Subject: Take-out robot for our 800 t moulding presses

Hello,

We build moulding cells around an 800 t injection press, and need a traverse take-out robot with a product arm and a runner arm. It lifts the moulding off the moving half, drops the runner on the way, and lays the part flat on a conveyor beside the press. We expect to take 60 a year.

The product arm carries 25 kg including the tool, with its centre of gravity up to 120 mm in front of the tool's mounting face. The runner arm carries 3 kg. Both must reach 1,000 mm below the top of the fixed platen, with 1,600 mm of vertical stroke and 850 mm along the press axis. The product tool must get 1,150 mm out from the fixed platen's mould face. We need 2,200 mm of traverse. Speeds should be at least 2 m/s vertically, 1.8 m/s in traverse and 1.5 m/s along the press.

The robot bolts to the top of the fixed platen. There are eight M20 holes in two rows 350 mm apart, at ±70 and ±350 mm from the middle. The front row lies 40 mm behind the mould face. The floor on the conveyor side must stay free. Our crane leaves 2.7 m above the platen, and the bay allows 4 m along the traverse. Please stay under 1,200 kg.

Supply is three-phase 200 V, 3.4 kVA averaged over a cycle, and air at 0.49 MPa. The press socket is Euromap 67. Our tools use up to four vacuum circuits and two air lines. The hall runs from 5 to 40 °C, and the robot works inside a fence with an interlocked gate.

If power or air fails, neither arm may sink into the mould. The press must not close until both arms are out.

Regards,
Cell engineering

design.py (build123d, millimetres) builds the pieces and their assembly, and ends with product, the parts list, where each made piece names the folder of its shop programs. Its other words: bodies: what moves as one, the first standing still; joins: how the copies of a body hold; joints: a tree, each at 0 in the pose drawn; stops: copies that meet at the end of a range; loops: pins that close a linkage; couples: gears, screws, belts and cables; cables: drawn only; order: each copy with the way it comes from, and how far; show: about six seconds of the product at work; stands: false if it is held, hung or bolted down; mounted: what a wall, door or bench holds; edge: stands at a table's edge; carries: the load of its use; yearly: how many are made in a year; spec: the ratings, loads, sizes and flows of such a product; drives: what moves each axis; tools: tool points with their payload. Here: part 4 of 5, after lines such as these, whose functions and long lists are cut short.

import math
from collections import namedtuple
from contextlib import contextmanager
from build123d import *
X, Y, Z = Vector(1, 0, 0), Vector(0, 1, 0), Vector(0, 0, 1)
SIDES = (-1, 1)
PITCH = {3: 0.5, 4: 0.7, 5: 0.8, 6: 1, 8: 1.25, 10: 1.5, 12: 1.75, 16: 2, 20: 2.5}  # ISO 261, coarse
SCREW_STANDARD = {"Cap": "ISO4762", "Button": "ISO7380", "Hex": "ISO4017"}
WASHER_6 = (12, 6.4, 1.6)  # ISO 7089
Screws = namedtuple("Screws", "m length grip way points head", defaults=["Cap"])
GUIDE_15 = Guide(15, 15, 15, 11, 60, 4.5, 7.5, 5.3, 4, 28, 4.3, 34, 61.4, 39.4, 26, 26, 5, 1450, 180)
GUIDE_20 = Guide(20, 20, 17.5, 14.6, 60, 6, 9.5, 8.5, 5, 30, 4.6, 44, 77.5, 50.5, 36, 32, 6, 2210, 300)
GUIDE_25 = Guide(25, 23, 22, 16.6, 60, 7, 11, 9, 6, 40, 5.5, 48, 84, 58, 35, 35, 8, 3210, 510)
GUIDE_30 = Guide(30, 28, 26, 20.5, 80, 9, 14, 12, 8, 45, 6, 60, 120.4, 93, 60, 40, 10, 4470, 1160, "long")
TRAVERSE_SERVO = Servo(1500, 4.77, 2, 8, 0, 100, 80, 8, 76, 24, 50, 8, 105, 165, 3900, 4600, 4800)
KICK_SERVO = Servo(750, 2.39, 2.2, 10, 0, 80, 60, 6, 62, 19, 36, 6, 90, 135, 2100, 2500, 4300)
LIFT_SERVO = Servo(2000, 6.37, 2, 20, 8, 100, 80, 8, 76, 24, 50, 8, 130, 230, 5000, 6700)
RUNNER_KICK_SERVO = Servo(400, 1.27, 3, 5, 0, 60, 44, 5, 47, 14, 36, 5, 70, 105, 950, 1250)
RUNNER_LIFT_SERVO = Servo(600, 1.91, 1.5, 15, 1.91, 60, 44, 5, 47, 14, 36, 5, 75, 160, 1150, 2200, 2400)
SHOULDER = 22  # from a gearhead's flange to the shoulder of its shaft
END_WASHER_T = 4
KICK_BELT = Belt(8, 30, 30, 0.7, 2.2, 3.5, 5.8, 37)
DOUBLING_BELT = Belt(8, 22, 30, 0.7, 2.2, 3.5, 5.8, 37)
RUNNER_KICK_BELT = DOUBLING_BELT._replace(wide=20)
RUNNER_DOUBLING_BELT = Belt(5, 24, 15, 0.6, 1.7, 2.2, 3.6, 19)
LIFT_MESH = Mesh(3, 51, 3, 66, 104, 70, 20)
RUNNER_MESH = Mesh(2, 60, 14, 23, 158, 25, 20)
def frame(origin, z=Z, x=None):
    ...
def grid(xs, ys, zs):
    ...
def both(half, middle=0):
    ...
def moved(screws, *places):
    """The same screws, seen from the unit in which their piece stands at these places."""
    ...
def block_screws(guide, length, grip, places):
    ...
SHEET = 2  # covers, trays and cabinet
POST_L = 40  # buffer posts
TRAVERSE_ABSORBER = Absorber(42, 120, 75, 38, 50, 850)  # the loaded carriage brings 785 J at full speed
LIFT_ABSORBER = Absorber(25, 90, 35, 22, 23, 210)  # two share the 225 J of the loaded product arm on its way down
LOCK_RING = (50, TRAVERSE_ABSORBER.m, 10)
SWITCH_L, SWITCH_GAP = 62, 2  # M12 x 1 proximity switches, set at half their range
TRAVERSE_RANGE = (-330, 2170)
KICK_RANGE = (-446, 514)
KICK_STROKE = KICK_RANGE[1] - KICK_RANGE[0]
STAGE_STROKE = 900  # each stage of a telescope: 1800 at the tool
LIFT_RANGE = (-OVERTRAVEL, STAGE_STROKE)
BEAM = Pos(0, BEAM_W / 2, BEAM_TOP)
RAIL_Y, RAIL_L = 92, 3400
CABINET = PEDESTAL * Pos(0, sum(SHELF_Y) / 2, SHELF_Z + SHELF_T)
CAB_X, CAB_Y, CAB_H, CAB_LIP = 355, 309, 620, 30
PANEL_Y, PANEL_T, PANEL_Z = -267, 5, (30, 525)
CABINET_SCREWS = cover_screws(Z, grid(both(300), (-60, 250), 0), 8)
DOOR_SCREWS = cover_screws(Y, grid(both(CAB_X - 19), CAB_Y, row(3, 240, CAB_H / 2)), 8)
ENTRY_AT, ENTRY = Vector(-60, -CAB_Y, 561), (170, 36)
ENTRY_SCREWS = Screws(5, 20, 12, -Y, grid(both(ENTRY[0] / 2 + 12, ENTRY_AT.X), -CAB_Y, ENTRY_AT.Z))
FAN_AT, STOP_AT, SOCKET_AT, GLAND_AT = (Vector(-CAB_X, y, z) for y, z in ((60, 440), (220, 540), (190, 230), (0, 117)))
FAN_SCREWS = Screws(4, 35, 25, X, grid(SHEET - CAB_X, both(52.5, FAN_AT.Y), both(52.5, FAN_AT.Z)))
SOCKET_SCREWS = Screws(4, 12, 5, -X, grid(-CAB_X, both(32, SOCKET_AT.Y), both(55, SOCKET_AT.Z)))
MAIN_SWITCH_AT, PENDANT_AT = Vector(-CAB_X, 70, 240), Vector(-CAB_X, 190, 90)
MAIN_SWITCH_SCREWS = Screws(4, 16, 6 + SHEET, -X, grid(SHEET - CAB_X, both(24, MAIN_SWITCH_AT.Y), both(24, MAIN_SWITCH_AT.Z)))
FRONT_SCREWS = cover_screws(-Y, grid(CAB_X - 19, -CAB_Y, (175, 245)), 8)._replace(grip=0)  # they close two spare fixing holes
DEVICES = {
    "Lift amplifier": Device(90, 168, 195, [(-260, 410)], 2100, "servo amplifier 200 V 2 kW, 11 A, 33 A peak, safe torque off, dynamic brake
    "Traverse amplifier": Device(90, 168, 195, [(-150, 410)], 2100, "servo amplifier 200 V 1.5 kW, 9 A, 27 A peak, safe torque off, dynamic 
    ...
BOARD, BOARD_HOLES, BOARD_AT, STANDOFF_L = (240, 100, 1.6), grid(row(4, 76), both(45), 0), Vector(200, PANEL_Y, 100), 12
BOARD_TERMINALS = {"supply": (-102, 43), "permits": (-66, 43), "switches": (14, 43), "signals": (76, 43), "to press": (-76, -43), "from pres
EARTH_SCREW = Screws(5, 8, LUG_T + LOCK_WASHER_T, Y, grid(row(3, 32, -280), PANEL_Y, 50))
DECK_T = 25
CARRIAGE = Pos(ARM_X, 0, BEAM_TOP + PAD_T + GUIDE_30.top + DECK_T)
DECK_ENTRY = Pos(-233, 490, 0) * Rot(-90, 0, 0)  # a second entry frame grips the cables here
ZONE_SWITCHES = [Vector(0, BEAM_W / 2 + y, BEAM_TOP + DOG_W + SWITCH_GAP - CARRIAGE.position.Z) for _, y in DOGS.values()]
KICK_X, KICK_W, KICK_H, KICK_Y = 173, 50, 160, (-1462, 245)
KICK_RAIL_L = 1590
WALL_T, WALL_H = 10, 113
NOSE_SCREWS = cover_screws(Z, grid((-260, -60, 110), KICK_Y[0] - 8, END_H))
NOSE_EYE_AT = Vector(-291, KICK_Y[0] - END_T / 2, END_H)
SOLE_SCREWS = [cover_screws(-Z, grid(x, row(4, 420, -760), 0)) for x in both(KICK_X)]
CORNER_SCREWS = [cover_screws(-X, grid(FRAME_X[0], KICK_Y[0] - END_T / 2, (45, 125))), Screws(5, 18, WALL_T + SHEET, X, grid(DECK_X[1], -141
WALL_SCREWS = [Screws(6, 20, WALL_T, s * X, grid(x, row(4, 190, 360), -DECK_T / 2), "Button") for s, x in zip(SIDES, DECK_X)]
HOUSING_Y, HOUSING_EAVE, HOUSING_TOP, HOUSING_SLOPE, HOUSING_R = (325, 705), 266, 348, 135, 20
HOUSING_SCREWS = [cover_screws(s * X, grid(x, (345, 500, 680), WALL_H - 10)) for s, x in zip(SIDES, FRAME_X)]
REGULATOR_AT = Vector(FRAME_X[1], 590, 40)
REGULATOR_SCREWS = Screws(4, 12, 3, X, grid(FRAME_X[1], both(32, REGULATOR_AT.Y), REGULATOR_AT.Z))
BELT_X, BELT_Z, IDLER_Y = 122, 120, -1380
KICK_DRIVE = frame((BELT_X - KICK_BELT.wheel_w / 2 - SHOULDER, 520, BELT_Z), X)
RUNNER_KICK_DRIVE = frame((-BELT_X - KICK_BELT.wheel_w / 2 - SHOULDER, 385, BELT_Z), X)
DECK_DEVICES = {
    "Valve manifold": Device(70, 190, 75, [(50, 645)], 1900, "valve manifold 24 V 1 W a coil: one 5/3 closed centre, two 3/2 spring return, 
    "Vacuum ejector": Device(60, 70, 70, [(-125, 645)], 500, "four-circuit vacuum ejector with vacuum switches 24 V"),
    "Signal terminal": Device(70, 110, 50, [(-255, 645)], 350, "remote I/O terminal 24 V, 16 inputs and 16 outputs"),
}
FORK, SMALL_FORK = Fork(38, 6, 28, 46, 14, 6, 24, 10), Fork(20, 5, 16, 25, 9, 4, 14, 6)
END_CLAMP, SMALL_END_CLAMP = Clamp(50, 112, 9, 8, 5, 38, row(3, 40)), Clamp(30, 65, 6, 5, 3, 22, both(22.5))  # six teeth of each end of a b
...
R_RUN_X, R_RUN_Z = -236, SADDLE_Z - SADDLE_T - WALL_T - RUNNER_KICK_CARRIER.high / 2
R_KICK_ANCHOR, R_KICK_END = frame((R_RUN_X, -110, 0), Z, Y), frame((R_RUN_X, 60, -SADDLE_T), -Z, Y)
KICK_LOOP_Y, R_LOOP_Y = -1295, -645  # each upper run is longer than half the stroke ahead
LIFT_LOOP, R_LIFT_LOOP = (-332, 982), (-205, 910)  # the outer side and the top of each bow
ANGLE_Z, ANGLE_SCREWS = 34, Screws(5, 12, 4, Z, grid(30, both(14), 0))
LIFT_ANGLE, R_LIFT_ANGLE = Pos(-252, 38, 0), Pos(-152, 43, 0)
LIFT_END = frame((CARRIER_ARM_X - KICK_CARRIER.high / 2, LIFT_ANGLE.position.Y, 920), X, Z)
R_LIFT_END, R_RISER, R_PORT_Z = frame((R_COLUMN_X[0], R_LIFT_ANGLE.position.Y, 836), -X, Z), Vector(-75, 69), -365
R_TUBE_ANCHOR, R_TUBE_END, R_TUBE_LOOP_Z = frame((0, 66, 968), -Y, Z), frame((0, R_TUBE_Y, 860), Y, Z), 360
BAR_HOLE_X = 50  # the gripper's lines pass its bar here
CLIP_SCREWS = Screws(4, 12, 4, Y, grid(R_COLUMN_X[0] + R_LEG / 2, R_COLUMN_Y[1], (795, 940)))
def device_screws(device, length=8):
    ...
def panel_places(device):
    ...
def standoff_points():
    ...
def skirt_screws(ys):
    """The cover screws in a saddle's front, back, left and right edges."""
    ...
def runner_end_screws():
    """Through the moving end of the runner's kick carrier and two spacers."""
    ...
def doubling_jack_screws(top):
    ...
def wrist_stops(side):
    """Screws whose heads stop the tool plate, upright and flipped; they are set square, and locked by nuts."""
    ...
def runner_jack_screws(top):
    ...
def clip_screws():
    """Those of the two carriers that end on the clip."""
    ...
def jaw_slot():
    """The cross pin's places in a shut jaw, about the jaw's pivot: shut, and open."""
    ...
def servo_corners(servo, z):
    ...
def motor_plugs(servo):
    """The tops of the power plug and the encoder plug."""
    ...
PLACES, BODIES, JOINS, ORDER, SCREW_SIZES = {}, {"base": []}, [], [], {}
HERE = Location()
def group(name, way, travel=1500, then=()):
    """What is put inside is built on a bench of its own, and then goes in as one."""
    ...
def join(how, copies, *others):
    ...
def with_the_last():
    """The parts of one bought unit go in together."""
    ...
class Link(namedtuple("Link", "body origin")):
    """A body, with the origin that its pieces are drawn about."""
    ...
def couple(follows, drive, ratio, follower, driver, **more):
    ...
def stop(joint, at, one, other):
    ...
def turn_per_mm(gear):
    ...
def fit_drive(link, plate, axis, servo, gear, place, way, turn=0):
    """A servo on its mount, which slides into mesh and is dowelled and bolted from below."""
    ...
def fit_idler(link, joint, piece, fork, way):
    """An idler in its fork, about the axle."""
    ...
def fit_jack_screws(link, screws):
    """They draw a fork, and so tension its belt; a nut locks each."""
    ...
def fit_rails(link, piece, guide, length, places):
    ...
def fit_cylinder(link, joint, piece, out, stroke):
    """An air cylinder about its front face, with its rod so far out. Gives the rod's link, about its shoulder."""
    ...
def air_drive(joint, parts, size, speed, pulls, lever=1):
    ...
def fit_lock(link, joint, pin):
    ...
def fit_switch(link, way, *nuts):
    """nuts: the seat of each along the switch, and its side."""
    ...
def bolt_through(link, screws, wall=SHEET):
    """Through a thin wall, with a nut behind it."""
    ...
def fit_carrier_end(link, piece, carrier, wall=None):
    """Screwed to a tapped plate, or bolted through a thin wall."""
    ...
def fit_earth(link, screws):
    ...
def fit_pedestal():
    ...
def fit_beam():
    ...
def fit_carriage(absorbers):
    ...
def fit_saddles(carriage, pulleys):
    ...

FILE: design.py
def dress_runner_saddle(saddle):
    end = saddle.at(R_KICK_END)
    end.put("Spacer sleeve", Z, [Pos(p) for p in runner_end_screws().points])
    end.put("Runner kick carrier end", Z, Pos(0, 0, WALL_T))
    end.screw(runner_end_screws())
    fit_switch(saddle.at(frame(R_SWITCH_AT, Y, Z)), -Z, (R_SWITCH_TAB[0] - R_SWITCH_AT.Y, -Z))
    saddle.put("Runner brace", Z)
    saddle.screw(R_BRACE_BOLTS)
    stop("runner lift", LIFT_RANGE[0], ["Runner striker-1"], saddle.put("Runner buffer", -Z, frame(R_UP_BUFFER_AT, -Z)))


def fit_post(link, buffer):
    link.put("Buffer post", Z, travel=30)
    return link.put(buffer, Z, Pos(0, 0, POST_L), 30)


def fit_inserts(link, host, screws):
    join("press", link.put(f"Insert M{screws.m}", screws.way, [frame(p, screws.way) for p in screws.points], 20), host)


def couple_doubling(axis, belt, band, idlers, anchor, clamp):
    """One run of the belt is held to the saddle and the other to the tube, which so goes twice as far as the column."""
    couple(f"{axis} top idler", axis, turn_per_mm(belt), idlers[1], anchor, belt=band[0])
    couple(f"{axis} foot idler", f"{axis} top idler", 1, *idlers, belt=band[0])
    couple(f"{axis} telescope", f"{axis} top idler", 1 / turn_per_mm(belt), clamp, idlers[1], belt=band[0])


def fit_runner_arm(saddle):
    from_below = [-Z * 100, -Y * 250, -Z * 400]
    column = saddle.carry("runner column", "slide", -Z, (R_COLUMN_X[0], 0, 0), "runner lift", range=LIFT_RANGE)
    tube = column.carry("runner tube", "slide", -Z, joint="runner lift telescope", range=LIFT_RANGE)
    with group("runner arm", Z, 2000):
        column.put("Runner column", Z)
        fit_rails(column, "Runner rail", GUIDE_15, R_RAIL_L, [R_LIFT_RAIL])
        rack = column.put("Runner rack", X, R_RACK)
        column.screw(moved(R_RACK_SCREWS, R_RACK))
        column.put("Runner block", Y, R_TUBE_BLOCKS)
        column.screw(R_TUBE_BLOCK_SCREWS)
        with group("runner tube", -Z):
            tube.put("Runner tube", Z)
            fit_rails(tube, "Runner rail", GUIDE_15, R_RAIL_L, [R_TUBE_RAIL])
            shoe = tube.at(R_SHOE).put("Runner shoe", X)
            tube.at(R_SHOE).screw(R_SHOE_SCREWS)
            tube.put("Runner flag", Y)
            tube.screw(R_FLAG_SCREWS)
            fit_carrier_end(tube.at(R_TUBE_END), "Tube carrier end", TUBE_CARRIER)
        tube.put("Runner belt pad", Z, R_SHOE * Pos(0, 0, -RUNNER_DOUBLING_BELT.back - SMALL_END_CLAMP.pad))
        for piece, screws in zip(("Runner foot", "Runner cap"), R_CAP_SCREWS):
            column.put(piece, screws.way)
            column.screw(screws)
        idlers = [fit_idler(column.at(frame((R_BELT_X, R_BELT_Y, z), s * Z)), f"runner lift {end} idler", "Runner idler", SMALL_FORK, Y) for s, z, end in zip(SIDES, R_BELT_Z, ("foot", "top"))]
        column.screw(runner_jack_screws(False))
        fit_jack_screws(column, runner_jack_screws(True))
        band = column.put("Runner doubling belt", "threaded", frame((R_BELT_X, R_BELT_Y, R_BELT_Z[0]), X, Z))
        tube.at(R_SHOE).screw(R_SHOE_CLAMP_SCREWS)
        with group("carrier clip", Y, 200):
            clip = column.put("Carrier clip", Y)
            for screws in clip_screws():
                fit_inserts(column, clip, screws)
            fit_carrier_end(column.at(R_LIFT_END), "Runner lift carrier end", RUNNER_LIFT_CARRIER)
            fit_carrier_end(column.at(R_TUBE_ANCHOR), "Tube carrier end", TUBE_CARRIER)
        column.screw(CLIP_SCREWS)
        column.put("Nut M6", Z, Pos(R_EAR_SCREW.points[0]))
        column.screw(R_EAR_SCREW)
        saddle.put("Runner block", -Z, R_LIFT_BLOCKS)
        saddle.put("Runner upright", -X)
        saddle.screw(R_LIFT_BLOCK_SCREWS)
        fit_lock(saddle.at(R_LOCK), "runner lock", "Runner lock pin")
        plate = saddle.put("Runner anchor plate", -Z, frame((R_BELT_X, R_ANCHOR_Y - RUNNER_DOUBLING_BELT.back, R_ANCHOR_Z), -Y), 50)
        saddle.put("Runner anchor", Y)
        saddle.screw(R_ANCHOR_SCREWS)
    saddle.pin(["Runner saddle-1"], R_UPRIGHT_DOWELS, then=from_below)
    saddle.screw(R_UPRIGHT_BOLTS, then=from_below)
    saddle.screw(R_BRACE_SCREWS, R_ANCHOR_BOLTS)
    column.put("Runner striker", -Z, travel=300)
    column.screw(R_STRIKER_SCREWS)
    pinion = fit_drive(saddle, ["Runner saddle-1"], "runner lift", RUNNER_LIFT_SERVO, RUNNER_MESH, R_LIFT_DRIVE, Y)
    stop("runner lift", STAGE_STROKE, ["Runner cap-1"], fit_post(saddle.at(Pos(R_BELT_X, R_POST_Y, R_ANCHOR_H)), "Runner buffer"))
    couple("runner lift output", "runner lift", -turn_per_mm(RUNNER_MESH), pinion, rack)
    couple_doubling("runner lift", RUNNER_DOUBLING_BELT, band, idlers, plate, shoe)

def fit_product_arm(saddle):
    column = saddle.carry("product column", "slide", -Z, (0, COLUMN_FACE, 0), "lift", range=LIFT_RANGE)
    tube = column.carry("product tube", "slide", -Z, joint="lift telescope", range=LIFT_RANGE)
    with group("product arm", Z, 2000):
        column.put("Product column", Z)
        fit_rails(column, "Lift rail", GUIDE_25, LIFT_RAIL_L, LIFT_RAILS)
        screws = moved(LIFT_RACK_SCREWS, LIFT_RACK)
        column.put("Rack bed", -Y, LIFT_RACK)
        rack = column.put("Lift rack", -Y, LIFT_RACK)
        column.put("Washer M6", Y, [frame(p + Y * (screws.grip - WASHER_6[2]), Y) for p in screws.points])
        column.screw(screws)
        column.put("Column head", -Y)
        bolt_through(column, HEAD_BOLT, COLUMN_WEB)
        column.screw(HEAD_SCREWS)
        column.put("Block shim", Y, [place * Pos(0, 0, GUIDE_20.top) for place in TUBE_BLOCKS[1]])
        for places, screws in zip(TUBE_BLOCKS, TUBE_BLOCK_SCREWS):
            column.put("Tube block", Y, places)
            column.screw(screws)
        with group("product tube", -Z):
            tube.put("Product tube", Z)
            fit_rails(tube, "Tube rail", GUIDE_20, TUBE_RAIL_L, TUBE_RAILS)
            tube.put("Tube flag", Y)
            tube.screw(FLAG_SCREWS)
        with group("carrier arm", Z, 500):
            tube.put("Carrier arm", Y)
            fit_carrier_end(tube.at(LIFT_END), "Carrier end", KICK_CARRIER)
        tube.screw(CARRIER_ARM_SCREWS)
        for piece, screws in zip(("Column foot", "Column cap"), CAP_PLATE_SCREWS):
            column.put(piece, screws.way)
            column.screw(screws)
        for side, screws in zip(SIDES, STRAP_SCREWS):
            column.put("Cap strap", side * X, Pos(side * (COLUMN_W - STRAP_T) / 2 - STRAP_T / 2, 0, 0))
            column.screw(screws)
        idlers = [fit_idler(column.at(frame((0, DOUBLING_Y, z), s * Z)), f"lift {end} idler", f"Idler {DOUBLING_BELT.teeth}", FORK, Y) for s, z, end in zip(SIDES, DOUBLING_Z, ("foot", "top"))]
        column.screw(doubling_jack_screws(False))
        fit_jack_screws(column, doubling_jack_screws(True))
        tube.put("Tube belt pad", Y, frame((0, TUBE_W / 2, TUBE_CLAMP_Z), Y))
        clamp = tube.put("Tube belt plate", Y, frame((0, TUBE_W / 2 + END_CLAMP.pad + DOUBLING_BELT.back, TUBE_CLAMP_Z), Y))
        plate = saddle.put("Anchor plate", Y, frame((0, ANCHOR_Y - DOUBLING_BELT.back, ANCHOR_Z), -Y))
        band = column.put("Doubling belt", "threaded", frame((0, DOUBLING_Y, DOUBLING_Z[0]), X, Z))
        tube.screw(TUBE_CLAMP_SCREWS)
        saddle.put("Belt anchor", Y)
        saddle.screw(ANCHOR_SCREWS)
        saddle.put("Lift block", -Z, LIFT_BLOCKS)
    saddle.screw(LIFT_BLOCK_SCREWS, BELT_ANCHOR_BOLTS)
    column.put("Lift striker", -Z, travel=300)
    column.screw(LIFT_STRIKER_SCREWS)
    pinion = fit_drive(saddle, ["Product saddle-1"], "lift", LIFT_SERVO, LIFT_MESH, LIFT_DRIVE, -Y, 180)
    fit_lock(saddle.at(LOCK), "lift lock", "Lock pin")
    with group("arm-up switch", Y, 200):
        saddle.put("Switch bracket", Z)
        seat = SWITCH_PLATE_Y - LIFT_SWITCH_AT.Y
        fit_switch(saddle.at(frame(LIFT_SWITCH_AT, Y, Z)), Z, (seat, -Z), (seat + SWITCH_BRACKET_SCREWS.grip, Z))
    saddle.screw(SWITCH_BRACKET_SCREWS)
    for x in LIFT_ABSORBER_X:
        saddle.put("Lift absorber", Z, Pos(LIFT_ABSORBER_AT + X * x), 100)
        saddle.put("Absorber nut", Z, Pos(x, LIFT_ABSORBER_AT.Y, ANCHOR_H), 100)
    stop("lift", STAGE_STROKE, ["Column cap-1"], ["Lift absorber-1"])
    couple("lift output", "lift", turn_per_mm(LIFT_MESH), pinion, rack)
    couple_doubling("lift", DOUBLING_BELT, band, idlers, plate, clamp)


def fit_wrist():
    link = Link("product tube", WRIST)
    flap = link.carry("tool plate", "hinge", X, PIVOT, "flip", range=(0, FLIP)).at(Pos(PIVOT))
    link.put("Wrist head", -Z, travel=100)
    link.screw(WRIST_BOLTS)
    with group("wrist", -Z, 100):
        link.put("Cylinder seat", Z)
        out, stroke = SEAT_Z[1] - ROD_PIN.Z - CLEVIS_L, wrist_pins(FLIP)[1].Z - ROD_PIN.Z
        rod, parts = fit_cylinder(link.at(frame((0, 0, SEAT_Z[1]), -Z, -Y)), "wrist piston", "Wrist cylinder", out, (-stroke, 0))
        link.screw(WRIST_CYLINDER_SCREWS)
        rod = Link(rod.body, WRIST)
        rod.put("Rod clevis", -Z, Pos(ROD_PIN))
        bar = rod.carry("wrist link", "hinge", X, ROD_PIN, range=(-2, 58)).at(frame(ROD_PIN, X, CRANK_PIN - ROD_PIN))
        with group("flap", -Z):
            flap.put("Pivot shaft", Z, frame((0, 0, 0), X))
            cranks = [name for s in SIDES for name in flap.put("Crank", s * X, Pos(s * (CRANK_IN + CRANK_T / 2), 0, 0))]
            with group("bushed link", Y):
                join("press", bar.put("Wrist link", Z), bar.put("Link bush", Z, [Pos(x, 0, -LINK_T / 2) for x in (0, LINK_L)]))
            join("press", flap.put("Crank pin", X, frame(CRANK_PIN - PIVOT - X * 18, X)), cranks)
            flap.put("Tool plate", -Y)
            flap.screw(moved(TOOL_SCREWS, *(Pos(x, 0, 0) for x in both(CRANK_IN + CRANK_T / 2))))
        pin = rod.put("Clevis pin", X, frame(ROD_PIN - X * CLEVIS_PIN_L / 2, X))
        join("press", pin, *(rod.put("Slipper", s * X, frame(ROD_PIN + X * s * SLIPPER_X[0], s * X)) for s in SIDES))
        for right, (s, name) in enumerate(zip(SIDES, ("Left", "Right"))):
            flap.put("Pivot spacer", s * X, frame(X * s * (CRANK_IN + CRANK_T), s * X))
            with group(f"{name.lower()} cheek", s * X):
                cheek = link.put(f"{name} cheek", Z)
                join("press", cheek, link.put("Pivot bearing outer", -s * X, frame(PIVOT + X * s * WRIST_IN, s * X)))
                flap.put("Pivot bearing inner", -s * X, frame(X * s * WRIST_IN, s * X))
                with_the_last()
                link.put("Rod guide", -s * X, Pos(s * (WRIST_IN - ROD_GUIDE_T / 2) + ROD_GUIDE_T / 2, 0, 0))
                link.screw(ROD_GUIDE_SCREWS[right])
                for screws in wrist_stops(s):
                    link.put("Thin nut M6", screws.way, frame(screws.points[0], screws.way))
                heads = [link.screw(screws) for screws in wrist_stops(s)]
            link.screw(SEAT_SIDE_SCREWS[right])
            end = X * s * (WRIST_IN + BEARING_W)
            flap.put("Pivot washer", s * X, frame(end, s * X))
            flap.screw(Screws(6, 16, END_WASHER_T, s * X, [end], "Button"))
        link.put("Heel bar", -Z)
        link.screw(HEEL_SCREWS)
    link.screw(*HEAD_SIDE_SCREWS)
    link.put("Speed controller", -X, [frame(at, -X, Z) for at in WRIST_PORTS], 50)
    link.put("Wrist face", -Y, travel=100)
    link.screw(*FACE_SCREWS)
    with group("plug box", X, 100):
        link.put("Plug box", X)
        link.put("Tool socket", X, Pos(PLUG_AT), 100)
        bolt_through(link, PLUG_SCREWS)
    link.screw(PLUG_BOX_SCREWS, PLUG_BOX_FRONT_SCREW)
    for end, head in zip((0, FLIP), heads):
        stop("flip", end, ["Tool plate-1"], head)
    shortest = min(math.degrees(wrist_pins(angle + 1)[1].Z - wrist_pins(angle)[1].Z) for angle in range(FLIP))
    air_drive("flip", parts, WRIST_CYLINDER, 90, pulls=True, lever=shortest / 1000)
    return [{"between": ["wrist link", "tool plate"], "at": link.point(CRANK_PIN), "axis": X}]


def fit_gripper():
    link, loops = Link("runner tube", GRIPPER), []
    link.put("Gripper flange", -Z, travel=100)
    link.screw(FLANGE_SCREWS)
    with group("gripper", -Z, 100):
        rod, parts = fit_cylinder(link.at(frame((0, 0, GRIP_FACE), -Z, Y)), "grip", "Gripper cylinder", GRIP_CYLINDER.shoulder, (0, GRIP_STROKE))
        push = rod.put("Push rod", Z, Rot(0, 0, 90))
        with group("gripper body", -Z, 200):
            body = link.put("Gripper body", -Z)
            link.put("Gripper adapter", Z)
            link.screw(BODY_SCREWS)
        cross = Vector(0, 0, JAW_Z + CROSS_PIN_Z)
        shut, wide = jaw_slot()
        for name, turn in (("right jaw", 0), ("left jaw", 180)):
            pivot = link.at(Rot(0, 0, turn) * Pos(JAW_X, 0, JAW_Z))
            jaw = pivot.carry(name, "hinge", Y, range=(0, JAW_OPEN)).at(Rot(0, -JAW_OPEN, 0))
            jaw.put("Jaw", X)
            join("press", pivot.put("Jaw pin", Y, frame((0, -BODY_W / 2, 0), Y)), body)
            loops.append({"between": [name, rod.body], "type": "slot", "at": link.point(cross), "axis": Y, "along": jaw.way(Vector((wide - shut).X, 0, (wide - shut).Y).normalized())})
        join("press", Link(rod.body, GRIPPER).put("Cross pin", Y, frame(cross - Y * JAW_W / 2, Y)), push)
        link.put("Gripper bar", Z)
        link.screw(ADAPTER_SCREWS)
    link.screw(BAR_SCREWS, then=[-Y * 300])
    air_drive("grip", parts, GRIP_CYLINDER, 100, pulls=False)
    return loops


def fit_saddle_covers(product, runner):
    with group("carrier duct", Z, 300):
        product.put("Carrier duct", Z)
        fit_carrier_end(product.at(KICK_END), "Carrier end", KICK_CARRIER, LEDGE_T)
    product.screw(DUCT_SCREWS)
    for saddle, name, ys in ((runner, "Runner", R_SADDLE_Y), (product, "Product", SADDLE_Y)):
        front = Pos(0, ys[0] - SHEET, 0)
        with group(f"{name.lower()} cover", Z, DUCT_H - COVER_FOOT + 5, [-X * 700]):
            hood = saddle.put(f"{name} hood", Z)
            join("weld", hood, saddle.put("Cover panel", Y, Pos(0, ys[1], 0)), saddle.put("Product front panel" if saddle is product else "Runner left panel", -Y, front))
            if saddle is product:
                saddle.put("Pinion guard", Z)
                bolt_through(saddle, PINION_GUARD_SCREWS)
        saddle.put(f"{name} cover side", X)
        if saddle is runner:
            saddle.put("Runner right panel", -Y, front, 100)
        saddle.screw(*skirt_screws(ys))
    buffer = fit_post(runner.at(frame((-KICK_X, R_SADDLE_Y[0] - SHEET, -SADDLE_T / 2), -Y)), "Buffer")
    stop("kick", KICK_RANGE[0], ["Cover panel-2"], buffer)
    stop("runner kick", KICK_STROKE, ["Cover panel-2"], buffer)


def fit_frame_covers(link):
    link.put("Nose cover", -Y)
    link.screw(NOSE_SCREWS)
    link.put("Small eye bolt", Z, Pos(NOSE_EYE_AT + Z * SHEET))
    link.put("Spacer sleeve", X, [frame(p, X) for p in CORNER_SCREWS[1].points])
    for right, (s, name) in enumerate(zip(SIDES, ("Left", "Right"))):
        link.put(f"{name} wall", s * X, travel=100)
        link.screw(WALL_SCREWS[right])
    with group("trough", -X):
        cover = link.put("Left side cover", Z)
        join("snap", link.put("Grommet", -X, Pos(COVER_GROMMET), 30), cover)
        link.put("Kick tray", -X)
        bolt_through(link, KICK_TRAY_SCREWS)
        fit_carrier_end(link.at(KICK_ANCHOR), "Carrier end", KICK_CARRIER, SHEET)
        fit_carrier_end(link.at(R_KICK_ANCHOR), "Runner kick carrier end", RUNNER_KICK_CARRIER, SHEET)
    link.put("Right side cover", X)
    link.screw(*SOLE_SCREWS, *CORNER_SCREWS)
    link.put("Regulator", X, Pos(REGULATOR_AT))
    link.screw(REGULATOR_SCREWS)
    with group("housing", Z):
        join("weld", link.put("Housing", Z), link.put("Housing front", -Y, Pos(0, HOUSING_Y[0], 0)), link.put("Housing back", Y, Pos(0, HOUSING_Y[1] - SHEET, 0)))
    link.screw(*HOUSING_SCREWS)


def fit_cabinet():
    link = Link("base", CABINET)
    with group("cabinet", Z):
        floor, shell = link.put("Cabinet floor", Z), link.put("Cabinet shell", Z)
        for s in (DOOR_SCREWS, FRONT_SCREWS):
            join("press", link.put("Clinch nut", -s.way, [frame(p - s.way * SHEET, -s.way) for p in s.points], 100), shell)
        link.screw(FRONT_SCREWS)
        panel = link.put("Mounting panel", Z)
        join("weld", shell, floor, panel, link.put("Cabinet roof", Z, Pos(0, 0, CAB_H - SHEET)))
        link.put("Entry frame", -Y, Pos(ENTRY_AT))
        bolt_through(link, ENTRY_SCREWS)
        link.put("Fan", X, frame(FAN_AT + X * SHEET, X), 100)
        bolt_through(link, FAN_SCREWS)
        link.put("Press socket", -X, Pos(SOCKET_AT))
        bolt_through(link, SOCKET_SCREWS)
        link.put("Main switch", X, frame(MAIN_SWITCH_AT + X * SHEET, -X), 100)
        link.put("Main switch handle", -X, frame(MAIN_SWITCH_AT + X * SHEET, -X))
        link.screw(MAIN_SWITCH_SCREWS)
        for piece, at in (("Stop button", STOP_AT), ("Mains gland", GLAND_AT), ("Pendant socket", PENDANT_AT)):
            link.put(piece, -X, frame(at, -X))
            link.put(f"{piece} nut", X, frame(at + X * SHEET, X), 100)
        fit_earth(link, EARTH_SCREW)
        for piece, device in DEVICES.items():
            link.put(piece, Y, panel_places(device))
            link.screw(moved(device_screws(device), *panel_places(device)))
        link.put("Standoff", Y, [frame(p, Y) for p in standoff_points()])
        link.put("Interlock board", Y, frame(BOARD_AT + Y * STANDOFF_L, Y, -X))
        link.screw(Screws(3, 6, BOARD[2], Y, [p + Y * STANDOFF_L for p in standoff_points()]))
    link.screw(CABINET_SCREWS, then=[Y * 700 + Z * 500])
    link.put("Cabinet door", Z)
    link.screw(DOOR_SCREWS)


MOUNTED = fit_pedestal()
CARRIAGE_LINK, KICK_PULLEYS = fit_carriage(fit_beam())
PRODUCT_LINK, RUNNER_LINK = fit_saddles(CARRIAGE_LINK, KICK_PULLEYS)
fit_runner_arm(RUNNER_LINK)
fit_product_arm(PRODUCT_LINK)
LOOPS = fit_wrist() + fit_gripper()
fit_saddle_covers(PRODUCT_LINK, RUNNER_LINK)
fit_frame_covers(CARRIAGE_LINK)
fit_cabinet()


def copies(piece, shape):
    return [place * shape for place in PLACES[piece]]


# ==== Materials and finishes

STEEL, SHEET_STEEL, C45, ALUMINIUM, EXTRUSION, SHEET_ALUMINIUM = "mild steel S235", "steel DC01", "steel C45", "aluminium 6061-T6", "aluminium 6063-T6", "aluminium 5052-H32"
FRAME_GREY, COVER_GREY, WHITE, SLATE = "#d6d5e0 paint", "#c0c5d8 paint", "#efedf0 paint", "#69777f paint"
BRIGHT, SMOKE, BLACK, BLACKENED = "anodised aluminium", "#59615f anodised aluminium", "#23282b anodised aluminium", "blackened steel"


def made(folder, material, finish, *threads):
    return {"folder": folder, "material": material, "finish": finish, **({"threads": sum(threads, [])} if threads else {})}


def bought(name, material, finish, grams, *threads):
    return {"bought": name, "material": material, "finish": finish, "grams": round(grams, 1), **({"threads": sum(threads, [])} if threads else {})}


def thread(d, points, way, length, male=False, pitch=None):
    return [{"male": male, "d": d, "pitch": pitch or PITCH[d], "from": Vector(p), "to": Vector(p) + way * length} for p in points]


def stud(d, length, pitch=None, way=-Z):
    return thread(d, [(0, 0, 0)], way, length, True, pitch)


def rail(guide, length):
    return bought(f"profile rail and carriage {guide.size}, standard", "bearing steel", "blackened steel" if guide.size > 20 else "ground steel", guide.grams_m * length / 1000)


def guide_block(guide):
    return bought(f"profile rail and carriage {guide.size}, standard", "bearing steel", "blackened steel", guide.grams, thread(guide.m, block_screws(guide, 0, 0, [HERE]).points, -Z, guide.deep))


def servo_pieces(axis, servo):
    head = f"planetary gearbox {servo.frame} square, {servo.ratio}:1, low backlash, keyed shaft {servo.shaft}"
    motor = f"AC servo motor 200 V {servo.watts} W, {servo.torque} N m, 3000 rpm, 5000 at most, 17-bit absolute encoder" + f", spring brake 24 V {servo.brake} N m" * bool(servo.brake)
    return {
        f"{axis} gearhead": bought(head, "steel", "#8d979e paint", 0.62 * servo.head_grams, thread(servo.m, servo_corners(servo, 0), -Z, 17), thread(servo.m, servo_corners(servo, -servo.head_l), Z, 17)),
        f"{axis} gearhead output": bought(head, "steel", "ground steel", 0.33 * servo.head_grams, thread(servo.m, [(0, 0, SHOULDER + servo.shaft_l)], -Z, 18)),
        f"{axis} gearhead input": bought(head, "steel", "ground steel", 0.05 * servo.head_grams),
        f"{axis} motor": bought(motor, "aluminium", "black paint", 0.72 * servo.motor_grams),
        f"{axis} motor rotor": bought(motor, "steel", "ground steel", 0.28 * servo.motor_grams),
    }


def pulley_name(belt, kind):
    return f"timing {kind} HTD {belt.pitch}M, {belt.teeth} teeth, {belt.wide} mm belt"


def idler_pieces(piece, belt, grams):
    name = pulley_name(belt, "idler pulley") + ", on two sealed ball bearings"
    return {piece: bought(name, "aluminium", "aluminium", 0.87 * grams), f"{piece} core": bought(name, "bearing steel", "ground steel", 0.13 * grams)}


def timing_belt(belt, centres):
    length = 2 * centres + belt.teeth * belt.pitch
    return bought(f"timing belt HTD {belt.pitch}M, {belt.wide} wide, urethane with steel cords, open, {length:.0f} long", "rubber", "white rubber", length * belt.wide * belt.pitch * 0.0008)


def device(unit):
    return bought(unit.sold_as, "aluminium", "dark grey plastic", unit.grams)


def absorber(size, grams):
    name = f"hydraulic shock absorber M{size.m} x 1.5, stroke {size.stroke}, {size.joules} J"
    return bought(name, "steel", BLACKENED, grams, thread(size.m, [(0, 0, -size.reach)], -Z, size.body, True, 1.5))


def carrier_end(carrier):
    return bought(f"cable carrier {carrier.high} x {carrier.lanes * carrier.high}, end bracket", "PA6", "black plastic", carrier.lanes * carrier.high**2 / 20)


WRIST_CYLINDER_NAME = "compact air cylinder 63 x 75, cushioned, rod 50 longer, outside thread M12 x 1.25, two reed switches"
LOCK_CYLINDER_NAME = "compact air cylinder 20 x 10, spring out, inside thread M6, reed switch"
GRIPPER_CYLINDER_NAME = "compact air cylinder 32 x 10, spring return, inside thread M8, reed switch"

PIECES = {
    "Pedestal foot": made("pedestal_foot", STEEL, FRAME_GREY),
    "Pedestal top": made("pedestal_top", STEEL, FRAME_GREY),
    "Front web": made("front_web", STEEL, FRAME_GREY),
    "Rear web": made("rear_web", STEEL, FRAME_GREY),
    "Pedestal rib": made("pedestal_rib", STEEL, FRAME_GREY),
    "End wall": made("end_wall", STEEL, FRAME_GREY),
    "Tie plate": made("tie_plate", STEEL, FRAME_GREY),
    "Shelf lug": made("shelf_lug", STEEL, FRAME_GREY),
    "Shelf bracket": made("shelf_bracket", STEEL, FRAME_GREY),
    "Shelf": made("shelf", STEEL, FRAME_GREY),
    "Guard foot": made("guard_foot", STEEL, FRAME_GREY),
    "Guard post": made("guard_post", STEEL, FRAME_GREY),
    "Guard rail": made("guard_rail", STEEL, SLATE),
    "Support foot": made("support_foot", STEEL, FRAME_GREY),
    "Support side": made("support_side", STEEL, FRAME_GREY),
    "Support tip": made("support_tip", STEEL, FRAME_GREY),
    "Support belly": made("support_belly", STEEL, FRAME_GREY),
    "Support back": made("support_back", STEEL, FRAME_GREY),
    "Root diaphragm": made("root_diaphragm", STEEL, FRAME_GREY),
    "Middle diaphragm": made("middle_diaphragm", STEEL, FRAME_GREY),
    "Nose diaphragm": made("nose_diaphragm", STEEL, FRAME_GREY),
    "Foot gusset": made("foot_gusset", STEEL, FRAME_GREY),
    "Beam": made("beam", STEEL, FRAME_GREY),
    "Beam end": made("beam_end", STEEL, FRAME_GREY),
    "Front rail pad": made("front_rail_pad", STEEL, FRAME_GREY),
    "Rear rail pad": made("rear_rail_pad", STEEL, FRAME_GREY),
    "Eye pad": made("eye_pad", STEEL, FRAME_GREY),
    "Stop block": made("stop_block", STEEL, FRAME_GREY),
    "Zone dog": made("zone_dog", STEEL, FRAME_GREY),
    "Release dog": made("release_dog", STEEL, FRAME_GREY),
    "Filler rod": made("filler_rod", STEEL, WHITE),
    "Datum strip": made("datum_strip", STEEL, FRAME_GREY),
    "Cap nose": made("cap_nose", SHEET_STEEL, SLATE),
    "Cap cheek": made("cap_cheek", SHEET_STEEL, FRAME_GREY),
    "Inner tray": made("inner_tray", SHEET_STEEL, WHITE),
    "Outer tray": made("outer_tray", SHEET_STEEL, WHITE),
    "Traverse rack": made("traverse_rack", C45, "steel"),
    "Cabinet shell": made("cabinet_shell", SHEET_STEEL, COVER_GREY),
    "Cabinet floor": made("cabinet_floor", SHEET_STEEL, COVER_GREY),
    "Cabinet roof": made("cabinet_roof", SHEET_STEEL, COVER_GREY),
    "Mounting panel": made("mounting_panel", STEEL, COVER_GREY),
    "Cabinet door": made("cabinet_door", SHEET_STEEL, COVER_GREY),
    "Interlock board": made("interlock_board", "FR4", "green plastic"),
    "Carriage plate": made("carriage_plate", ALUMINIUM, SMOKE, thread(12, [(at.X, at.Y, 0) for at in ZONE_SWITCHES], -Z, DECK_T, pitch=1)),
    "Traverse striker": made("traverse_striker", ALUMINIUM, SMOKE),
    "Carrier hanger": made("carrier_hanger", STEEL, "zinc steel"),
    "Left kick beam": made("left_kick_beam", EXTRUSION, BRIGHT),
    "Left wall": made("left_wall", ALUMINIUM, SLATE),
    "Left side cover": made("left_side_cover", SHEET_STEEL, WHITE),
    "Left brace": made("left_brace", ALUMINIUM, BLACK),
    "Left cheek": made("left_cheek", ALUMINIUM, BRIGHT),
    "Right kick beam": made("right_kick_beam", EXTRUSION, BRIGHT),
    "Right wall": made("right_wall", ALUMINIUM, SLATE),
    "Right side cover": made("right_side_cover", SHEET_ALUMINIUM, WHITE),
    "Right brace": made("right_brace", ALUMINIUM, BLACK),
    "Right cheek": made("right_cheek", ALUMINIUM, BRIGHT),
    "End member": made("end_member", ALUMINIUM, BRIGHT),
    "Rear stop": made("rear_stop", ALUMINIUM, BRIGHT),
    "Nose cover": made("nose_cover", SHEET_ALUMINIUM, COVER_GREY),
    "Housing": made("housing", SHEET_ALUMINIUM, COVER_GREY),
    "Housing front": made("housing_front", SHEET_ALUMINIUM, COVER_GREY),
    "Housing back": made("housing_back", SHEET_ALUMINIUM, COVER_GREY),
    "Cover panel": made("cover_panel", SHEET_ALUMINIUM, COVER_GREY),
    "Product front panel": made("product_front_panel", SHEET_ALUMINIUM, COVER_GREY),
    "Pinion guard": made("pinion_guard", SHEET_ALUMINIUM, SLATE),
    "Runner left panel": made("runner_left_panel", SHEET_ALUMINIUM, COVER_GREY),
    "Runner right panel": made("runner_right_panel", SHEET_ALUMINIUM, COVER_GREY),
    "Product hood": made("product_hood", SHEET_ALUMINIUM, COVER_GREY),
    "Runner hood": made("runner_hood", SHEET_ALUMINIUM, COVER_GREY),
    "Product cover side": made("product_cover_side", SHEET_ALUMINIUM, WHITE),
    "Runner cover side": made("runner_cover_side", SHEET_ALUMINIUM, WHITE),
    "Kick tray": made("kick_tray", SHEET_STEEL, WHITE),
    "Carrier clip": made("carrier_clip", "PA12", "black plastic"),
    "Carrier duct": made("carrier_duct", "PA12", "black plastic"),
    "Product saddle": made("product_saddle", ALUMINIUM, BRIGHT),
    "Runner saddle": made(
        "runner_saddle", ALUMINIUM, BRIGHT,
        thread(8, [(-KICK_X, R_SADDLE_Y[0], -SADDLE_T / 2)], Y, 16),
        thread(12, [(R_SWITCH_AT.X, R_SWITCH_TAB[0], R_SWITCH_AT.Z)], Y, R_SWITCH_TAB[1] - R_SWITCH_TAB[0], pitch=1),
    ),
    "Upright": made("upright", ALUMINIUM, BLACK),
    "Runner upright": made("runner_upright", ALUMINIUM, BLACK),
    "Runner brace": made("runner_brace", ALUMINIUM, BLACK),
    "Belt anchor": made(
        "belt_anchor", ALUMINIUM, BRIGHT,
        *(thread(LIFT_ABSORBER.m, [(x, LIFT_ABSORBER_AT.Y, ANCHOR_H)], -Z, length, pitch=1.5) for x, length in zip(LIFT_ABSORBER_X, (56, WING_H))),
    ),
    "Switch bracket": made("switch_bracket", STEEL, "zinc steel"),
    "Runner anchor": made("runner_anchor", ALUMINIUM, BRIGHT, thread(8, [(R_BELT_X, R_POST_Y, R_ANCHOR_H)], -Z, R_ANCHOR_H)),
    "Kick mount": made("kick_mount", ALUMINIUM, SMOKE),
    "Runner kick mount": made("runner_kick_mount", ALUMINIUM, SMOKE),
    "Lift mount": made("lift_mount", ALUMINIUM, SMOKE),
    "Runner lift mount": made("runner_lift_mount", ALUMINIUM, SMOKE),
    "Lift carrier angle": made("lift_carrier_angle", STEEL, "zinc steel"),
    "Runner lift carrier angle": made("runner_lift_carrier_angle", STEEL, "zinc steel"),
    "Carrier arm": made("carrier_arm", STEEL, "zinc steel"),
    "Traverse pinion": made("traverse_pinion", C45, BLACKENED),
    "Lift pinion": made("lift_pinion", C45, BLACKENED),
    "Runner lift pinion": made("runner_lift_pinion", C45, BLACKENED),
    "End washer 24": made("end_washer_24", STEEL, "zinc steel"),
    "End washer 19": made("end_washer_19", STEEL, "zinc steel"),
    "End washer 14": made("end_washer_14", STEEL, "zinc steel"),
    "Idler fork": made("idler_fork", ALUMINIUM, BLACK),
    "Small idler fork": made("small_idler_fork", ALUMINIUM, BLACK),
    "Kick shoe": made("kick_shoe", ALUMINIUM, BRIGHT),
    "Runner kick shoe": made("runner_kick_shoe", ALUMINIUM, BRIGHT),
    "Belt plate": made("belt_plate", ALUMINIUM, BRIGHT),
    "Anchor plate": made("anchor_plate", ALUMINIUM, BRIGHT),
    "Tube belt plate": made("tube_belt_plate", ALUMINIUM, BRIGHT),
    "Runner anchor plate": made("runner_anchor_plate", ALUMINIUM, BRIGHT),
    "Tube belt pad": made("tube_belt_pad", ALUMINIUM, BRIGHT),
    "Runner belt pad": made("runner_belt_pad", ALUMINIUM, BRIGHT),
    "Runner shoe": made("runner_shoe", ALUMINIUM, BRIGHT),
    "Buffer post": made("buffer_post", "free-cutting steel 11SMnPb30", "zinc steel", stud(8, 10), thread(8, [(0, 0, POST_L)], -Z, 16)),
    "Lock spacer": made("lock_spacer", ALUMINIUM, BLACK),
    "Lock pin": made("lock_pin", C45, BLACKENED, stud(6, 10)),
    "Runner lock pin": made("runner_lock_pin", C45, BLACKENED, stud(6, 10)),
    "Product column": made("product_column", EXTRUSION, "#dddce3 anodised aluminium"),
    "Product tube": made("product_tube", EXTRUSION, "#868e8c anodised aluminium"),

    "Runner column": made("runner_column", EXTRUSION, SMOKE),
    "Runner tube": made("runner_tube", EXTRUSION, "#868e8c anodised aluminium"),
    "Lift rack": made("lift_rack", C45, "zinc steel"),
    "Rack bed": made("rack_bed", ALUMINIUM, BRIGHT),
    "Runner rack": made("runner_rack", C45, "zinc steel"),
    "Column head": made("column_head", ALUMINIUM, BLACK),
    "Column cap": made("column_cap", ALUMINIUM, BLACK),
    "Column foot": made("column_foot", ALUMINIUM, BRIGHT),
    "Cap strap": made("cap_strap", ALUMINIUM, BLACK),
    "Block shim": made("block_shim", SHEET_STEEL, BLACKENED),
    "Tube flag": made("tube_flag", ALUMINIUM, BRIGHT),
    "Runner flag": made("runner_flag", ALUMINIUM, BRIGHT),
    "Lift striker": made("lift_striker", ALUMINIUM, BRIGHT),
    "Runner cap": made("runner_cap", ALUMINIUM, SMOKE),
    "Runner foot": made("runner_foot", ALUMINIUM, BRIGHT),
    "Runner striker": made("runner_striker", ALUMINIUM, BRIGHT),
    "Wrist head": made("wrist_head", ALUMINIUM, BRIGHT),
    "Cylinder seat": made("cylinder_seat", ALUMINIUM, BRIGHT),
    "Wrist face": made("wrist_face", ALUMINIUM, SMOKE),
    "Heel bar": made("heel_bar", ALUMINIUM, SMOKE),
    "Crank": made("crank", C45, "nickel steel"),
    "Wrist link": made("wrist_link", C45, BLACKENED),
    "Rod guide": made("rod_guide", C45, BLACKENED),
    "Slipper": made("slipper", "phosphor bronze", "bronze"),
    "Pivot shaft": made("pivot_shaft", C45, BLACKENED),
    "Pivot spacer": made("pivot_spacer", ALUMINIUM, BRIGHT),
    "Pivot washer": made("pivot_washer", STEEL, "zinc steel"),
    "Tool plate": made("tool_plate", ALUMINIUM, BLACK),
    "Plug box": made("plug_box", SHEET_STEEL, WHITE),
    "Gripper flange": made("gripper_flange", ALUMINIUM, BRIGHT),
    "Gripper bar": made("gripper_bar", ALUMINIUM, SMOKE),
    "Gripper adapter": made("gripper_adapter", ALUMINIUM, BLACK),
    "Gripper body": made("gripper_body", ALUMINIUM, BLACK),
    "Push rod": made("push_rod", C45, BLACKENED, stud(8, 10)),
    "Jaw": made("jaw", C45, "nickel steel"),
    "Traverse rail": rail(GUIDE_30, RAIL_L),
    "Traverse block": guide_block(GUIDE_30),
    "Kick rail": rail(GUIDE_25, KICK_RAIL_L),
    "Kick block": guide_block(GUIDE_25),
    "Lift rail": rail(GUIDE_25, LIFT_RAIL_L),
    "Lift block": guide_block(GUIDE_25),
    "Tube rail": rail(GUIDE_20, TUBE_RAIL_L),
    "Tube block": guide_block(GUIDE_20),
    "Runner rail": rail(GUIDE_15, R_RAIL_L),
    "Runner block": guide_block(GUIDE_15),
    **servo_pieces("Traverse", TRAVERSE_SERVO),
    **servo_pieces("Kick", KICK_SERVO),
    **servo_pieces("Lift", LIFT_SERVO),
    **servo_pieces("Runner kick", RUNNER_KICK_SERVO),
    **servo_pieces("Runner lift", RUNNER_LIFT_SERVO),
    "Kick pulley": bought(pulley_name(KICK_BELT, "pulley") + ", keyway", "aluminium", "aluminium", 390),
    "Runner kick pulley": bought(pulley_name(RUNNER_KICK_BELT, "pulley") + ", keyway", "aluminium", "aluminium", 200),
    **idler_pieces("Idler 30", KICK_BELT, 450),
    **idler_pieces("Idler 22", DOUBLING_BELT, 240),
    **idler_pieces("Narrow idler", RUNNER_KICK_BELT, 250),
    **idler_pieces("Runner idler", RUNNER_DOUBLING_BELT, 60),
    "Kick belt": timing_belt(KICK_BELT, KICK_DRIVE.position.Y - IDLER_Y),
    "Runner kick belt": timing_belt(RUNNER_KICK_BELT, RUNNER_KICK_DRIVE.position.Y - IDLER_Y),
    "Doubling belt": timing_belt(DOUBLING_BELT, DOUBLING_Z[1] - DOUBLING_Z[0]),
    "Runner doubling belt": timing_belt(RUNNER_DOUBLING_BELT, R_BELT_Z[1] - R_BELT_Z[0]),
    "Wrist cylinder": bought(
        WRIST_CYLINDER_NAME, "aluminium", "aluminium", 950,
        thread(8, grid(both(WRIST_CYLINDER.holes / 2), both(WRIST_CYLINDER.holes / 2), 0), -Z, 18),
        thread(WRIST_CYLINDER.port, [(0, -at.X, SEAT_Z[1] - at.Z) for at in WRIST_PORTS], -Y, 4.5, pitch=0.907),
    ),
    "Speed controller": bought("elbow speed controller G1/8, meter-out, for a 6 mm hose", "brass", "black plastic", 20, stud(WRIST_CYLINDER.port, 4, 0.907)),
    "Wrist cylinder rod": bought(WRIST_CYLINDER_NAME, "stainless steel", "stainless steel", 340, stud(12, 22, 1.25, Z)),
    "Lock cylinder": bought(LOCK_CYLINDER_NAME, "aluminium", BLACK, 130),
    "Lock cylinder rod": bought(LOCK_CYLINDER_NAME, "stainless steel", "stainless steel", 24, thread(6, [(0, 0, 0)], -Z, 12)),
    "Gripper cylinder": bought(GRIPPER_CYLINDER_NAME, "aluminium", BLACK, 260),
    "Gripper cylinder rod": bought(GRIPPER_CYLINDER_NAME, "stainless steel", "stainless steel", 38, thread(8, [(0, 0, 0)], -Z, 12)),
    "Rod clevis": bought("rod clevis ISO 8140 M12 x 1.25", "steel", "zinc steel", 120, thread(12, [(0, 0, CLEVIS_L)], -Z, 24, pitch=1.25)),
    "Link bush": bought("wrapped bush 12 x 14 x 12, PTFE lined", "bronze", "bronze", 4),
    "Pivot bearing outer": {"bought": "BEARING 6805"},
    "Pivot bearing inner": {"bought": "BEARING 6805"},
    "Crank pin": {"bought": "ISO2338 12x36"},
    "Clevis pin": bought("hardened dowel pin 12 m6 x 85, steel, ISO 8734", "bearing steel", "ground steel", 75),
    "Dowel 6x24": {"bought": "ISO2338 6x24"},
    "Dowel 10x30": {"bought": "ISO2338 10x30"},
    "Dowel 12x40": {"bought": "ISO2338 12x40"},
    "Idler axle": {"bought": "ISO2338 10x50"},
    "Small idler axle": {"bought": "ISO2338 6x30"},
    "Jaw pin": {"bought": "ISO2338 4x32"},
    "Cross pin": bought("hardened dowel pin 4 m6 x 12, steel, ISO 8734", "bearing steel", "ground steel", 1.2),
    "Traverse absorber": absorber(TRAVERSE_ABSORBER, 1300),
    "Lock ring": bought("locking ring M42 x 1.5 for a shock absorber", "steel", BLACKENED, 45, thread(TRAVERSE_ABSORBER.m, [(0, 0, 0)], Z, LOCK_RING[2], pitch=1.5)),
    "Lift absorber": absorber(LIFT_ABSORBER, 330),
    "Absorber nut": bought("lock nut M25 x 1.5 for a shock absorber", "steel", BLACKENED, 12, thread(25, [(0, 0, 0)], Z, 5, pitch=1.5)),
    "Buffer": bought("elastomer profile damper 40 x 35, stroke 16, 115 J, stud M8", "rubber", "black rubber", 55, stud(8, 12)),
    "Runner buffer": bought("elastomer profile damper 34 x 30, stroke 14, 48 J, stud M8", "rubber", "black rubber", 35, stud(8, 12)),
    "Eye bolt": bought("eye bolt DIN580 M12, 340 kg", "steel", "zinc steel", 180, stud(12, 19.8)),
    "Small eye bolt": bought("eye bolt DIN580 M10, 230 kg", "steel", "zinc steel", 110, stud(10, 16.5)),
    "Spacer sleeve": bought("spacer sleeve 5.3 x 10 x 10", "aluminium", "aluminium", 2),
    "Proximity switch": bought("inductive proximity sensor M12 x 1, 24 V, 4 mm on steel and aluminium (factor 1)", "brass", "nickel", 30, stud(12, SWITCH_L - 8, 1, Z)),
    "Traverse carrier end": carrier_end(TRAVERSE_CARRIER),
    "Carrier end": carrier_end(KICK_CARRIER),
    "Runner kick carrier end": carrier_end(RUNNER_KICK_CARRIER),
    "Runner lift carrier end": carrier_end(RUNNER_LIFT_CARRIER),
    "Tube carrier end": carrier_end(TUBE_CARRIER),
    "Grommet": bought("oval rubber grommet for an 80 x 30 hole, 2 mm panel", "rubber", "black rubber", 8),
    "Lift amplifier": device(DEVICES["Lift amplifier"]),
    "Traverse amplifier": device(DEVICES["Traverse amplifier"]),
    "Kick amplifier": device(DEVICES["Kick amplifier"]),
    "Runner kick amplifier": device(DEVICES["Runner kick amplifier"]),
    "Runner lift amplifier": device(DEVICES["Runner lift amplifier"]),
    "Motion controller": device(DEVICES["Motion controller"]),
    "Braking resistor": device(DEVICES["Braking resistor"]),
    "Main breaker": device(DEVICES["Main breaker"]),
    "Noise filter": device(DEVICES["Noise filter"]),
    "Contactor": device(DEVICES["Contactor"]),
    "Safety relay": device(DEVICES["Safety relay"]),
    "Power supply": device(DEVICES["Power supply"]),
    "Earth terminal": device(DEVICES["Earth terminal"]),
    "Supply breaker": device(DEVICES["Supply breaker"]),
    "Branch breaker": device(DEVICES["Branch breaker"]),
    "Fuse block": device(DEVICES["Fuse block"]),
    "Valve manifold": device(DECK_DEVICES["Valve manifold"]),
    "Vacuum ejector": device(DECK_DEVICES["Vacuum ejector"]),
    "Signal terminal": device(DECK_DEVICES["Signal terminal"]),
    "Regulator": bought("air filter-regulator G3/8 with gauge, 0.7 MPa", "aluminium", "dark grey paint", 420),
    "Fan": bought("fan 120 x 25, 24 V 3 W", "PBT-GF30", "black plastic", 160),
    "Stop button": bought("emergency stop button 22 mm, two break contacts 24 V 2 A", "PA6", "red plastic", 60, stud(22, 12, 1)),
    "Stop button nut": bought("panel nut M22 x 1", "PA6", "black plastic", 3, thread(22, [(0, 0, 0)], Z, 5, pitch=1)),
    "Mains gland": bought("mains cable gland M25 x 1.5 for a 14 mm cable", "PA6", "grey plastic", 20, stud(25, 10, 1.5)),
    "Mains gland nut": bought("gland locknut M25 x 1.5", "PA6", "grey plastic", 3, thread(25, [(0, 0, 0)], Z, 5, pitch=1.5)),
    "Main switch": bought("rotary cam switch 32 A, 0-1, 3-pole, 250 V, for rear mounting", "PA6", "dark grey plastic", 200, thread(4, grid(both(24), both(24), 0), -Z, 10)),
    "Main switch handle": bought("padlockable red handle with plate 64 x 64", "PA6", "red plastic", 60),
    "Pendant socket": bought("circular connector socket M25 x 1.5, 19 poles, 24 V 3 A, for the teach pendant", "brass", "nickel", 60, stud(25, 14, 1.5)),
    "Pendant socket nut": bought("gland locknut M25 x 1.5", "brass", "nickel", 12, thread(25, [(0, 0, 0)], Z, 5, pitch=1.5)),
    "Air coupling": bought("quick air coupling plug, bulkhead M16 x 1.5, for a 10 mm hose", "brass", "nickel", 55, stud(16, 14, 1.5)),
    "Press socket": bought("Euromap 67 connector socket, 50 poles, 250 V 10 A", "aluminium", "grey paint", 300),
    "Tool socket": bought("tool connector socket, 12 poles 24 V 2 A and 6 air lines", "PA6", "black plastic", 40),
    "Entry frame": bought("cable entry frame with clamping grommets, 14 cables", "PA6", "black plastic", 120),
    "Earth lug": bought("ring terminal M5, 4 mm2, earth", "copper", "tin", 2),
    "Lock washer": bought("spring lock washer M5, DIN 127 B, 5.1 x 9.2 x 1.2", "spring steel", "zinc steel", 0.4),
    "Clinch nut": {"bought": "CLINCH M5"},
    "Standoff": bought("hexagon standoff M3 x 12, male and female", "brass", "nickel", 2, stud(3, 6), thread(3, [(0, 0, STANDOFF_L)], -Z, 7)),
    "Switch nut": bought("thin nut M12 x 1, 17 across flats", "brass", "nickel", 4, thread(12, [(0, 0, 0)], Z, 4, pitch=1)),
    "Levelling nut": {"bought": "ISO4035 M20"},
    "Nut M3": {"bought": "ISO4032 M3"},
    "Nut M4": {"bought": "ISO4032 M4"},
    "Nut M5": {"bought": "ISO4032 M5"},
    "Nut M6": {"bought": "ISO4032 M6"},
    "Nut M12": {"bought": "ISO4032 M12"},
    "Thin nut M6": {"bought": "ISO4035 M6"},
    "Washer M6": {"bought": "ISO7089 M6"},
    "Insert M4": {"bought": "INSERT M4x6"},
    **{name: {"bought": f"{SCREW_STANDARD[head]} M{m}x{length}"} for name, (head, m, length) in SCREW_SIZES.items()},
}

# ==== Cables and hoses

CABLES = []
BASE, CABINET_LINK = Link("base", HERE), Link("base", CABINET)
BUNDLE_PITCH, LAYER = 6.2, 4.5


def cable(d, *runs, finish="black rubber", radius=None):
    """A cable through runs of corners, each corner rounded as far as its neighbours let it."""
    corners = sum(runs, [])
    legs = [b[1] - a[1] for a, b in zip(corners, corners[1:])]
    room = [leg.length * (0.98 if k in (0, len(legs) - 1) else 0.49) for k, leg in enumerate(legs)]
    ways = [leg.normalized() for leg in legs]
    through = [[corners[0][0], corners[0][1], ways[0]]]
    for k, (body, point, bend) in enumerate(corners[1:-1]):
        reach = min((bend or radius or 4 * d) * math.tan(math.radians(ways[k].get_angle(ways[k + 1]) / 2)) + 1, room[k], room[k + 1])
        through += [[body, point - ways[k] * reach, ways[k]], [body, point + ways[k + 1] * reach, ways[k + 1]]]
    CABLES.append({"d": d, "finish": finish, "through": through + [[corners[-1][0], corners[-1][1], ways[-1]]]})


def via(link, *spots, bend=None):
    return [(link.body, link.point(Vector(spot)), bend) for spot in spots]


def leaving(piece, spot, way, length, copy=0):
    """The first run of a lead, from a spot on a bought piece."""
    body = next(body for body, names in BODIES.items() if f"{piece}-{copy + 1}" in names)
    return via(Link(body, PLACES[piece][copy]), spot, Vector(spot) + way * length)


def terminal(piece, end, across=0, copy=0, length=None):
    unit = {**DEVICES, **DECK_DEVICES}[piece]
    return leaving(piece, (across, end * (unit.high / 2 - 12), unit.deep), Z, length or (245 - unit.deep if piece in DEVICES else 32), copy)


def board_lead(name):
    return leaving("Interlock board", (*BOARD_TERMINALS[name], BOARD[2] + 10), Z, 220)


def motor_lead(axis, servo, plug, length=40):
    return leaving(f"{axis} motor", motor_plugs(servo)[plug], Y, length)[::-1]


def port(piece, size, rear, length, copy=0):
    return leaving(piece, (0, size.side / 2 - 4, size.cap / 2 - size.long if rear else -size.cap / 2), Y, length, copy)[::-1]


def reed_lead(copy):
    return leaving("Lock cylinder", (-SMALL_CYLINDER.side / 2, 0, -SMALL_CYLINDER.long / 2), -X, 90, copy)[::-1]


# A carrier's bow rolls half as far as its moving end; here all but the product arm's stay with one end
def traverse_carrier(s):
    rise = Z * TRAVERSE_CARRIER.high / 2
    fixed, moving = (BEAM * TRAY_ANCHOR).position + rise + Y * s, (CARRIAGE * HANGER_ANCHOR).position + rise + Y * s
    bend = (moving.Z - fixed.Z) / 2
    nose = moving.X + TRAVERSE_RANGE[1] / 2 + bend + 30
    return via(BASE, fixed - X * 12) + via(BASE, (nose, fixed.Y, fixed.Z), (nose, fixed.Y, moving.Z), bend=bend) + via(Link("carriage", HERE), moving - X * 12)


def kick_carrier(s, layer=0):
    x, low, top, nose = KICK_RUN_X + s, COVER_GROMMET.Z + layer, SADDLE_Z + KICK_RUN_Z - layer, KICK_LOOP_Y + layer
    bow = via(CARRIAGE_LINK, (x, nose, low), (x, nose, top), bend=(top - low) / 2)
    return via(CARRIAGE_LINK, (x, KICK_ANCHOR.position.Y + 12, low)) + bow + via(PRODUCT_LINK, (x, DUCT_Y[0], KICK_RUN_Z - layer))


def runner_kick_carrier(s):
    x, low = R_RUN_X + s, RUNNER_KICK_CARRIER.high / 2
    bow = via(CARRIAGE_LINK, (x, R_LOOP_Y, low), (x, R_LOOP_Y, R_RUN_Z), bend=(R_RUN_Z - low) / 2)
    return via(CARRIAGE_LINK, (x, R_KICK_ANCHOR.position.Y + 12, low)) + bow + via(RUNNER_LINK, (x, R_KICK_END.position.Y + 12, R_RUN_Z - SADDLE_Z))


def lift_carrier(links, angle, loop, end, s):
    """links: what carries its fixed end, its bow and its moving end."""
    (fixed, bow, moving), (side, top) = links, loop
    x, y = angle.position.X - KICK_CARRIER.high / 2, angle.position.Y + s
    over = via(bow, (side, y, top), bend=(end.X - side) / 2) + via(bow, (end.X, y, top), bend=top - end.Z - 14)
    return via(fixed, (x, y, ANGLE_Z - 12), (x, y, 90)) + over + via(moving, (end.X, y, end.Z - 12))


def product_carrier(s):
    """Its bow travels with the column, half as far as the tube."""
    links = [Link(f"product {stage}", SADDLE) for stage in ("saddle", "column", "tube")]
    return lift_carrier(links, LIFT_ANGLE, LIFT_LOOP, LIFT_END.position + X * KICK_CARRIER.high / 2, s)


def runner_carrier(s):
    return lift_carrier((RUNNER_LINK, RUNNER_LINK, Link("runner column", RUNNER)), R_LIFT_ANGLE, R_LIFT_LOOP, R_LIFT_END.position - X * RUNNER_LIFT_CARRIER.high / 2, s)


def tube_carrier(s):
    (_, back, top), (_, front, end), half = R_TUBE_ANCHOR.position, R_TUBE_END.position, TUBE_CARRIER.high / 2
    column, tube = Link("runner column", RUNNER), Link("runner tube", RUNNER)
    bow = via(tube, (s, back - half, R_TUBE_LOOP_Z), (s, front + half, R_TUBE_LOOP_Z), bend=(back - front) / 2 - half)
    return via(column, (s, back - half, top + 12)) + bow + via(tube, (s, front + half, end + 12))


def to_deck(k, height, start=None):
    """Line k of fourteen, from the cabinet through the traverse carrier and up through the carriage plate."""
    lane, entry, x, y = traverse_carrier(60 - 9.3 * k), ENTRY_AT + X * (73 - 11.3 * k), DECK_ENTRY.position.X + 73 - 11.3 * k, DECK_ENTRY.position.Y
    out, end = CABINET_LINK.point(entry), lane[-1][1] - CARRIAGE.position
    first = start + via(CABINET_LINK, (entry.X, PANEL_Y + 245, entry.Z)) if start else leaving("Air coupling", (0, 0, -30), -Z, 60) + via(BASE, (out.X, 480, 700))
    return first + via(BASE, (out.X, end.Y, out.Z)) + lane[1:-1] + via(CARRIAGE_LINK, (x, end.Y, end.Z), (x, y, end.Z), (x, y, height))


def to_product_saddle(s, layer):
    """In two layers along the trough, out through the side cover, through the kick carrier and the duct, and into the hood."""
    slant, z, y = math.tan(math.radians(30)), COVER_GROMMET.Z + layer, sum(DUCT_Y) / 2 - s
    out = [(x + s, COVER_GROMMET.Y + (x - s - COVER_GROMMET.X) * slant, z) for x in (LOOM_X, KICK_RUN_X)]
    trough = via(CARRIAGE_LINK, (LOOM_X + s, 300, 11 + layer), (LOOM_X + s, -350, 11 + layer), (LOOM_X + s, -580, z), *out)
    return trough + kick_carrier(s, layer)[1:-1] + via(PRODUCT_LINK, (KICK_RUN_X + s, y, KICK_RUN_Z - layer), (-235, y, KICK_RUN_Z - layer))


def to_runner_saddle(s, height):
    x, y = R_RUN_X + s, 148 - s
    return via(CARRIAGE_LINK, (x, 300, RUNNER_KICK_CARRIER.high / 2)) + runner_kick_carrier(s)[1:-1] + via(RUNNER_LINK, (x, y, R_RUN_Z - SADDLE_Z), (x, y, height))


def from_deck(piece, end, across, x):
    return terminal(piece, end, across) + via(CARRIAGE_LINK, (x, 590, 95), (x, 520, 35), (x, 400, 35))


def down_the_product_arm(k):
    """Line k of nine: flat through the lift carrier, then as a bundle of three by three round the column's leg and down inside the tube."""
    a, b = (BUNDLE_PITCH * (n - 1) for n in divmod(k, 3))
    lane, tube = product_carrier(BUNDLE_PITCH * (k - 4)), Link("product tube", SADDLE)
    foot, side, back, low, top = lane[0][1] - SADDLE.position, CARRIER_ARM_X + b, COLUMN_BACK + 14 - b, CARRIER_ARM_Z + 9.4 + a, TUBE_Z[1] + 26 - b
    x, y = -39 - a, LINE_HOLE.Y - a
    rise = via(PRODUCT_LINK, (foot.X + b, -30, 9.4 - a), (foot.X + b, foot.Y, 9.4 - a)) + lane[1:-1]
    over = via(tube, (side, foot.Y, low), (side, back, low), (x, back, low), (x, back, top), (x, y, top), (8 - b, y, top))
    return rise + over + via(tube, (8 - b, y, TUBE_Z[0] + LINE_HOLE.Z - b))


def down_the_runner_arm(s):
    """Through the lift carrier, up the clip, through the tube carrier and the tube, and down through the gripper's bar."""
    lane, loop, column, tube = runner_carrier(s), tube_carrier(s), Link("runner column", RUNNER), Link("runner tube", RUNNER)
    foot, end, start, mouth = (corner[1] - RUNNER.position for corner in (lane[0], lane[-1], loop[0], loop[-1]))
    x, y, low, high = R_RISER.X, R_RISER.Y - s, end.Z - 20, start.Z + 18
    clip = via(column, (end.X, end.Y, low), (x, y, low), (x, y, high), (s, start.Y, high))
    down = via(tube, (s, mouth.Y, R_TUBE_Z[1] + 20), (s, s - 3, R_TUBE_Z[1] + 20), (s, s, R_PORT_Z), (BAR_HOLE_X, s, R_PORT_Z), bend=12)
    return via(RUNNER_LINK, (-205, foot.Y, 4), (foot.X, foot.Y, 4)) + lane[1:-1] + clip + loop[1:-1] + down
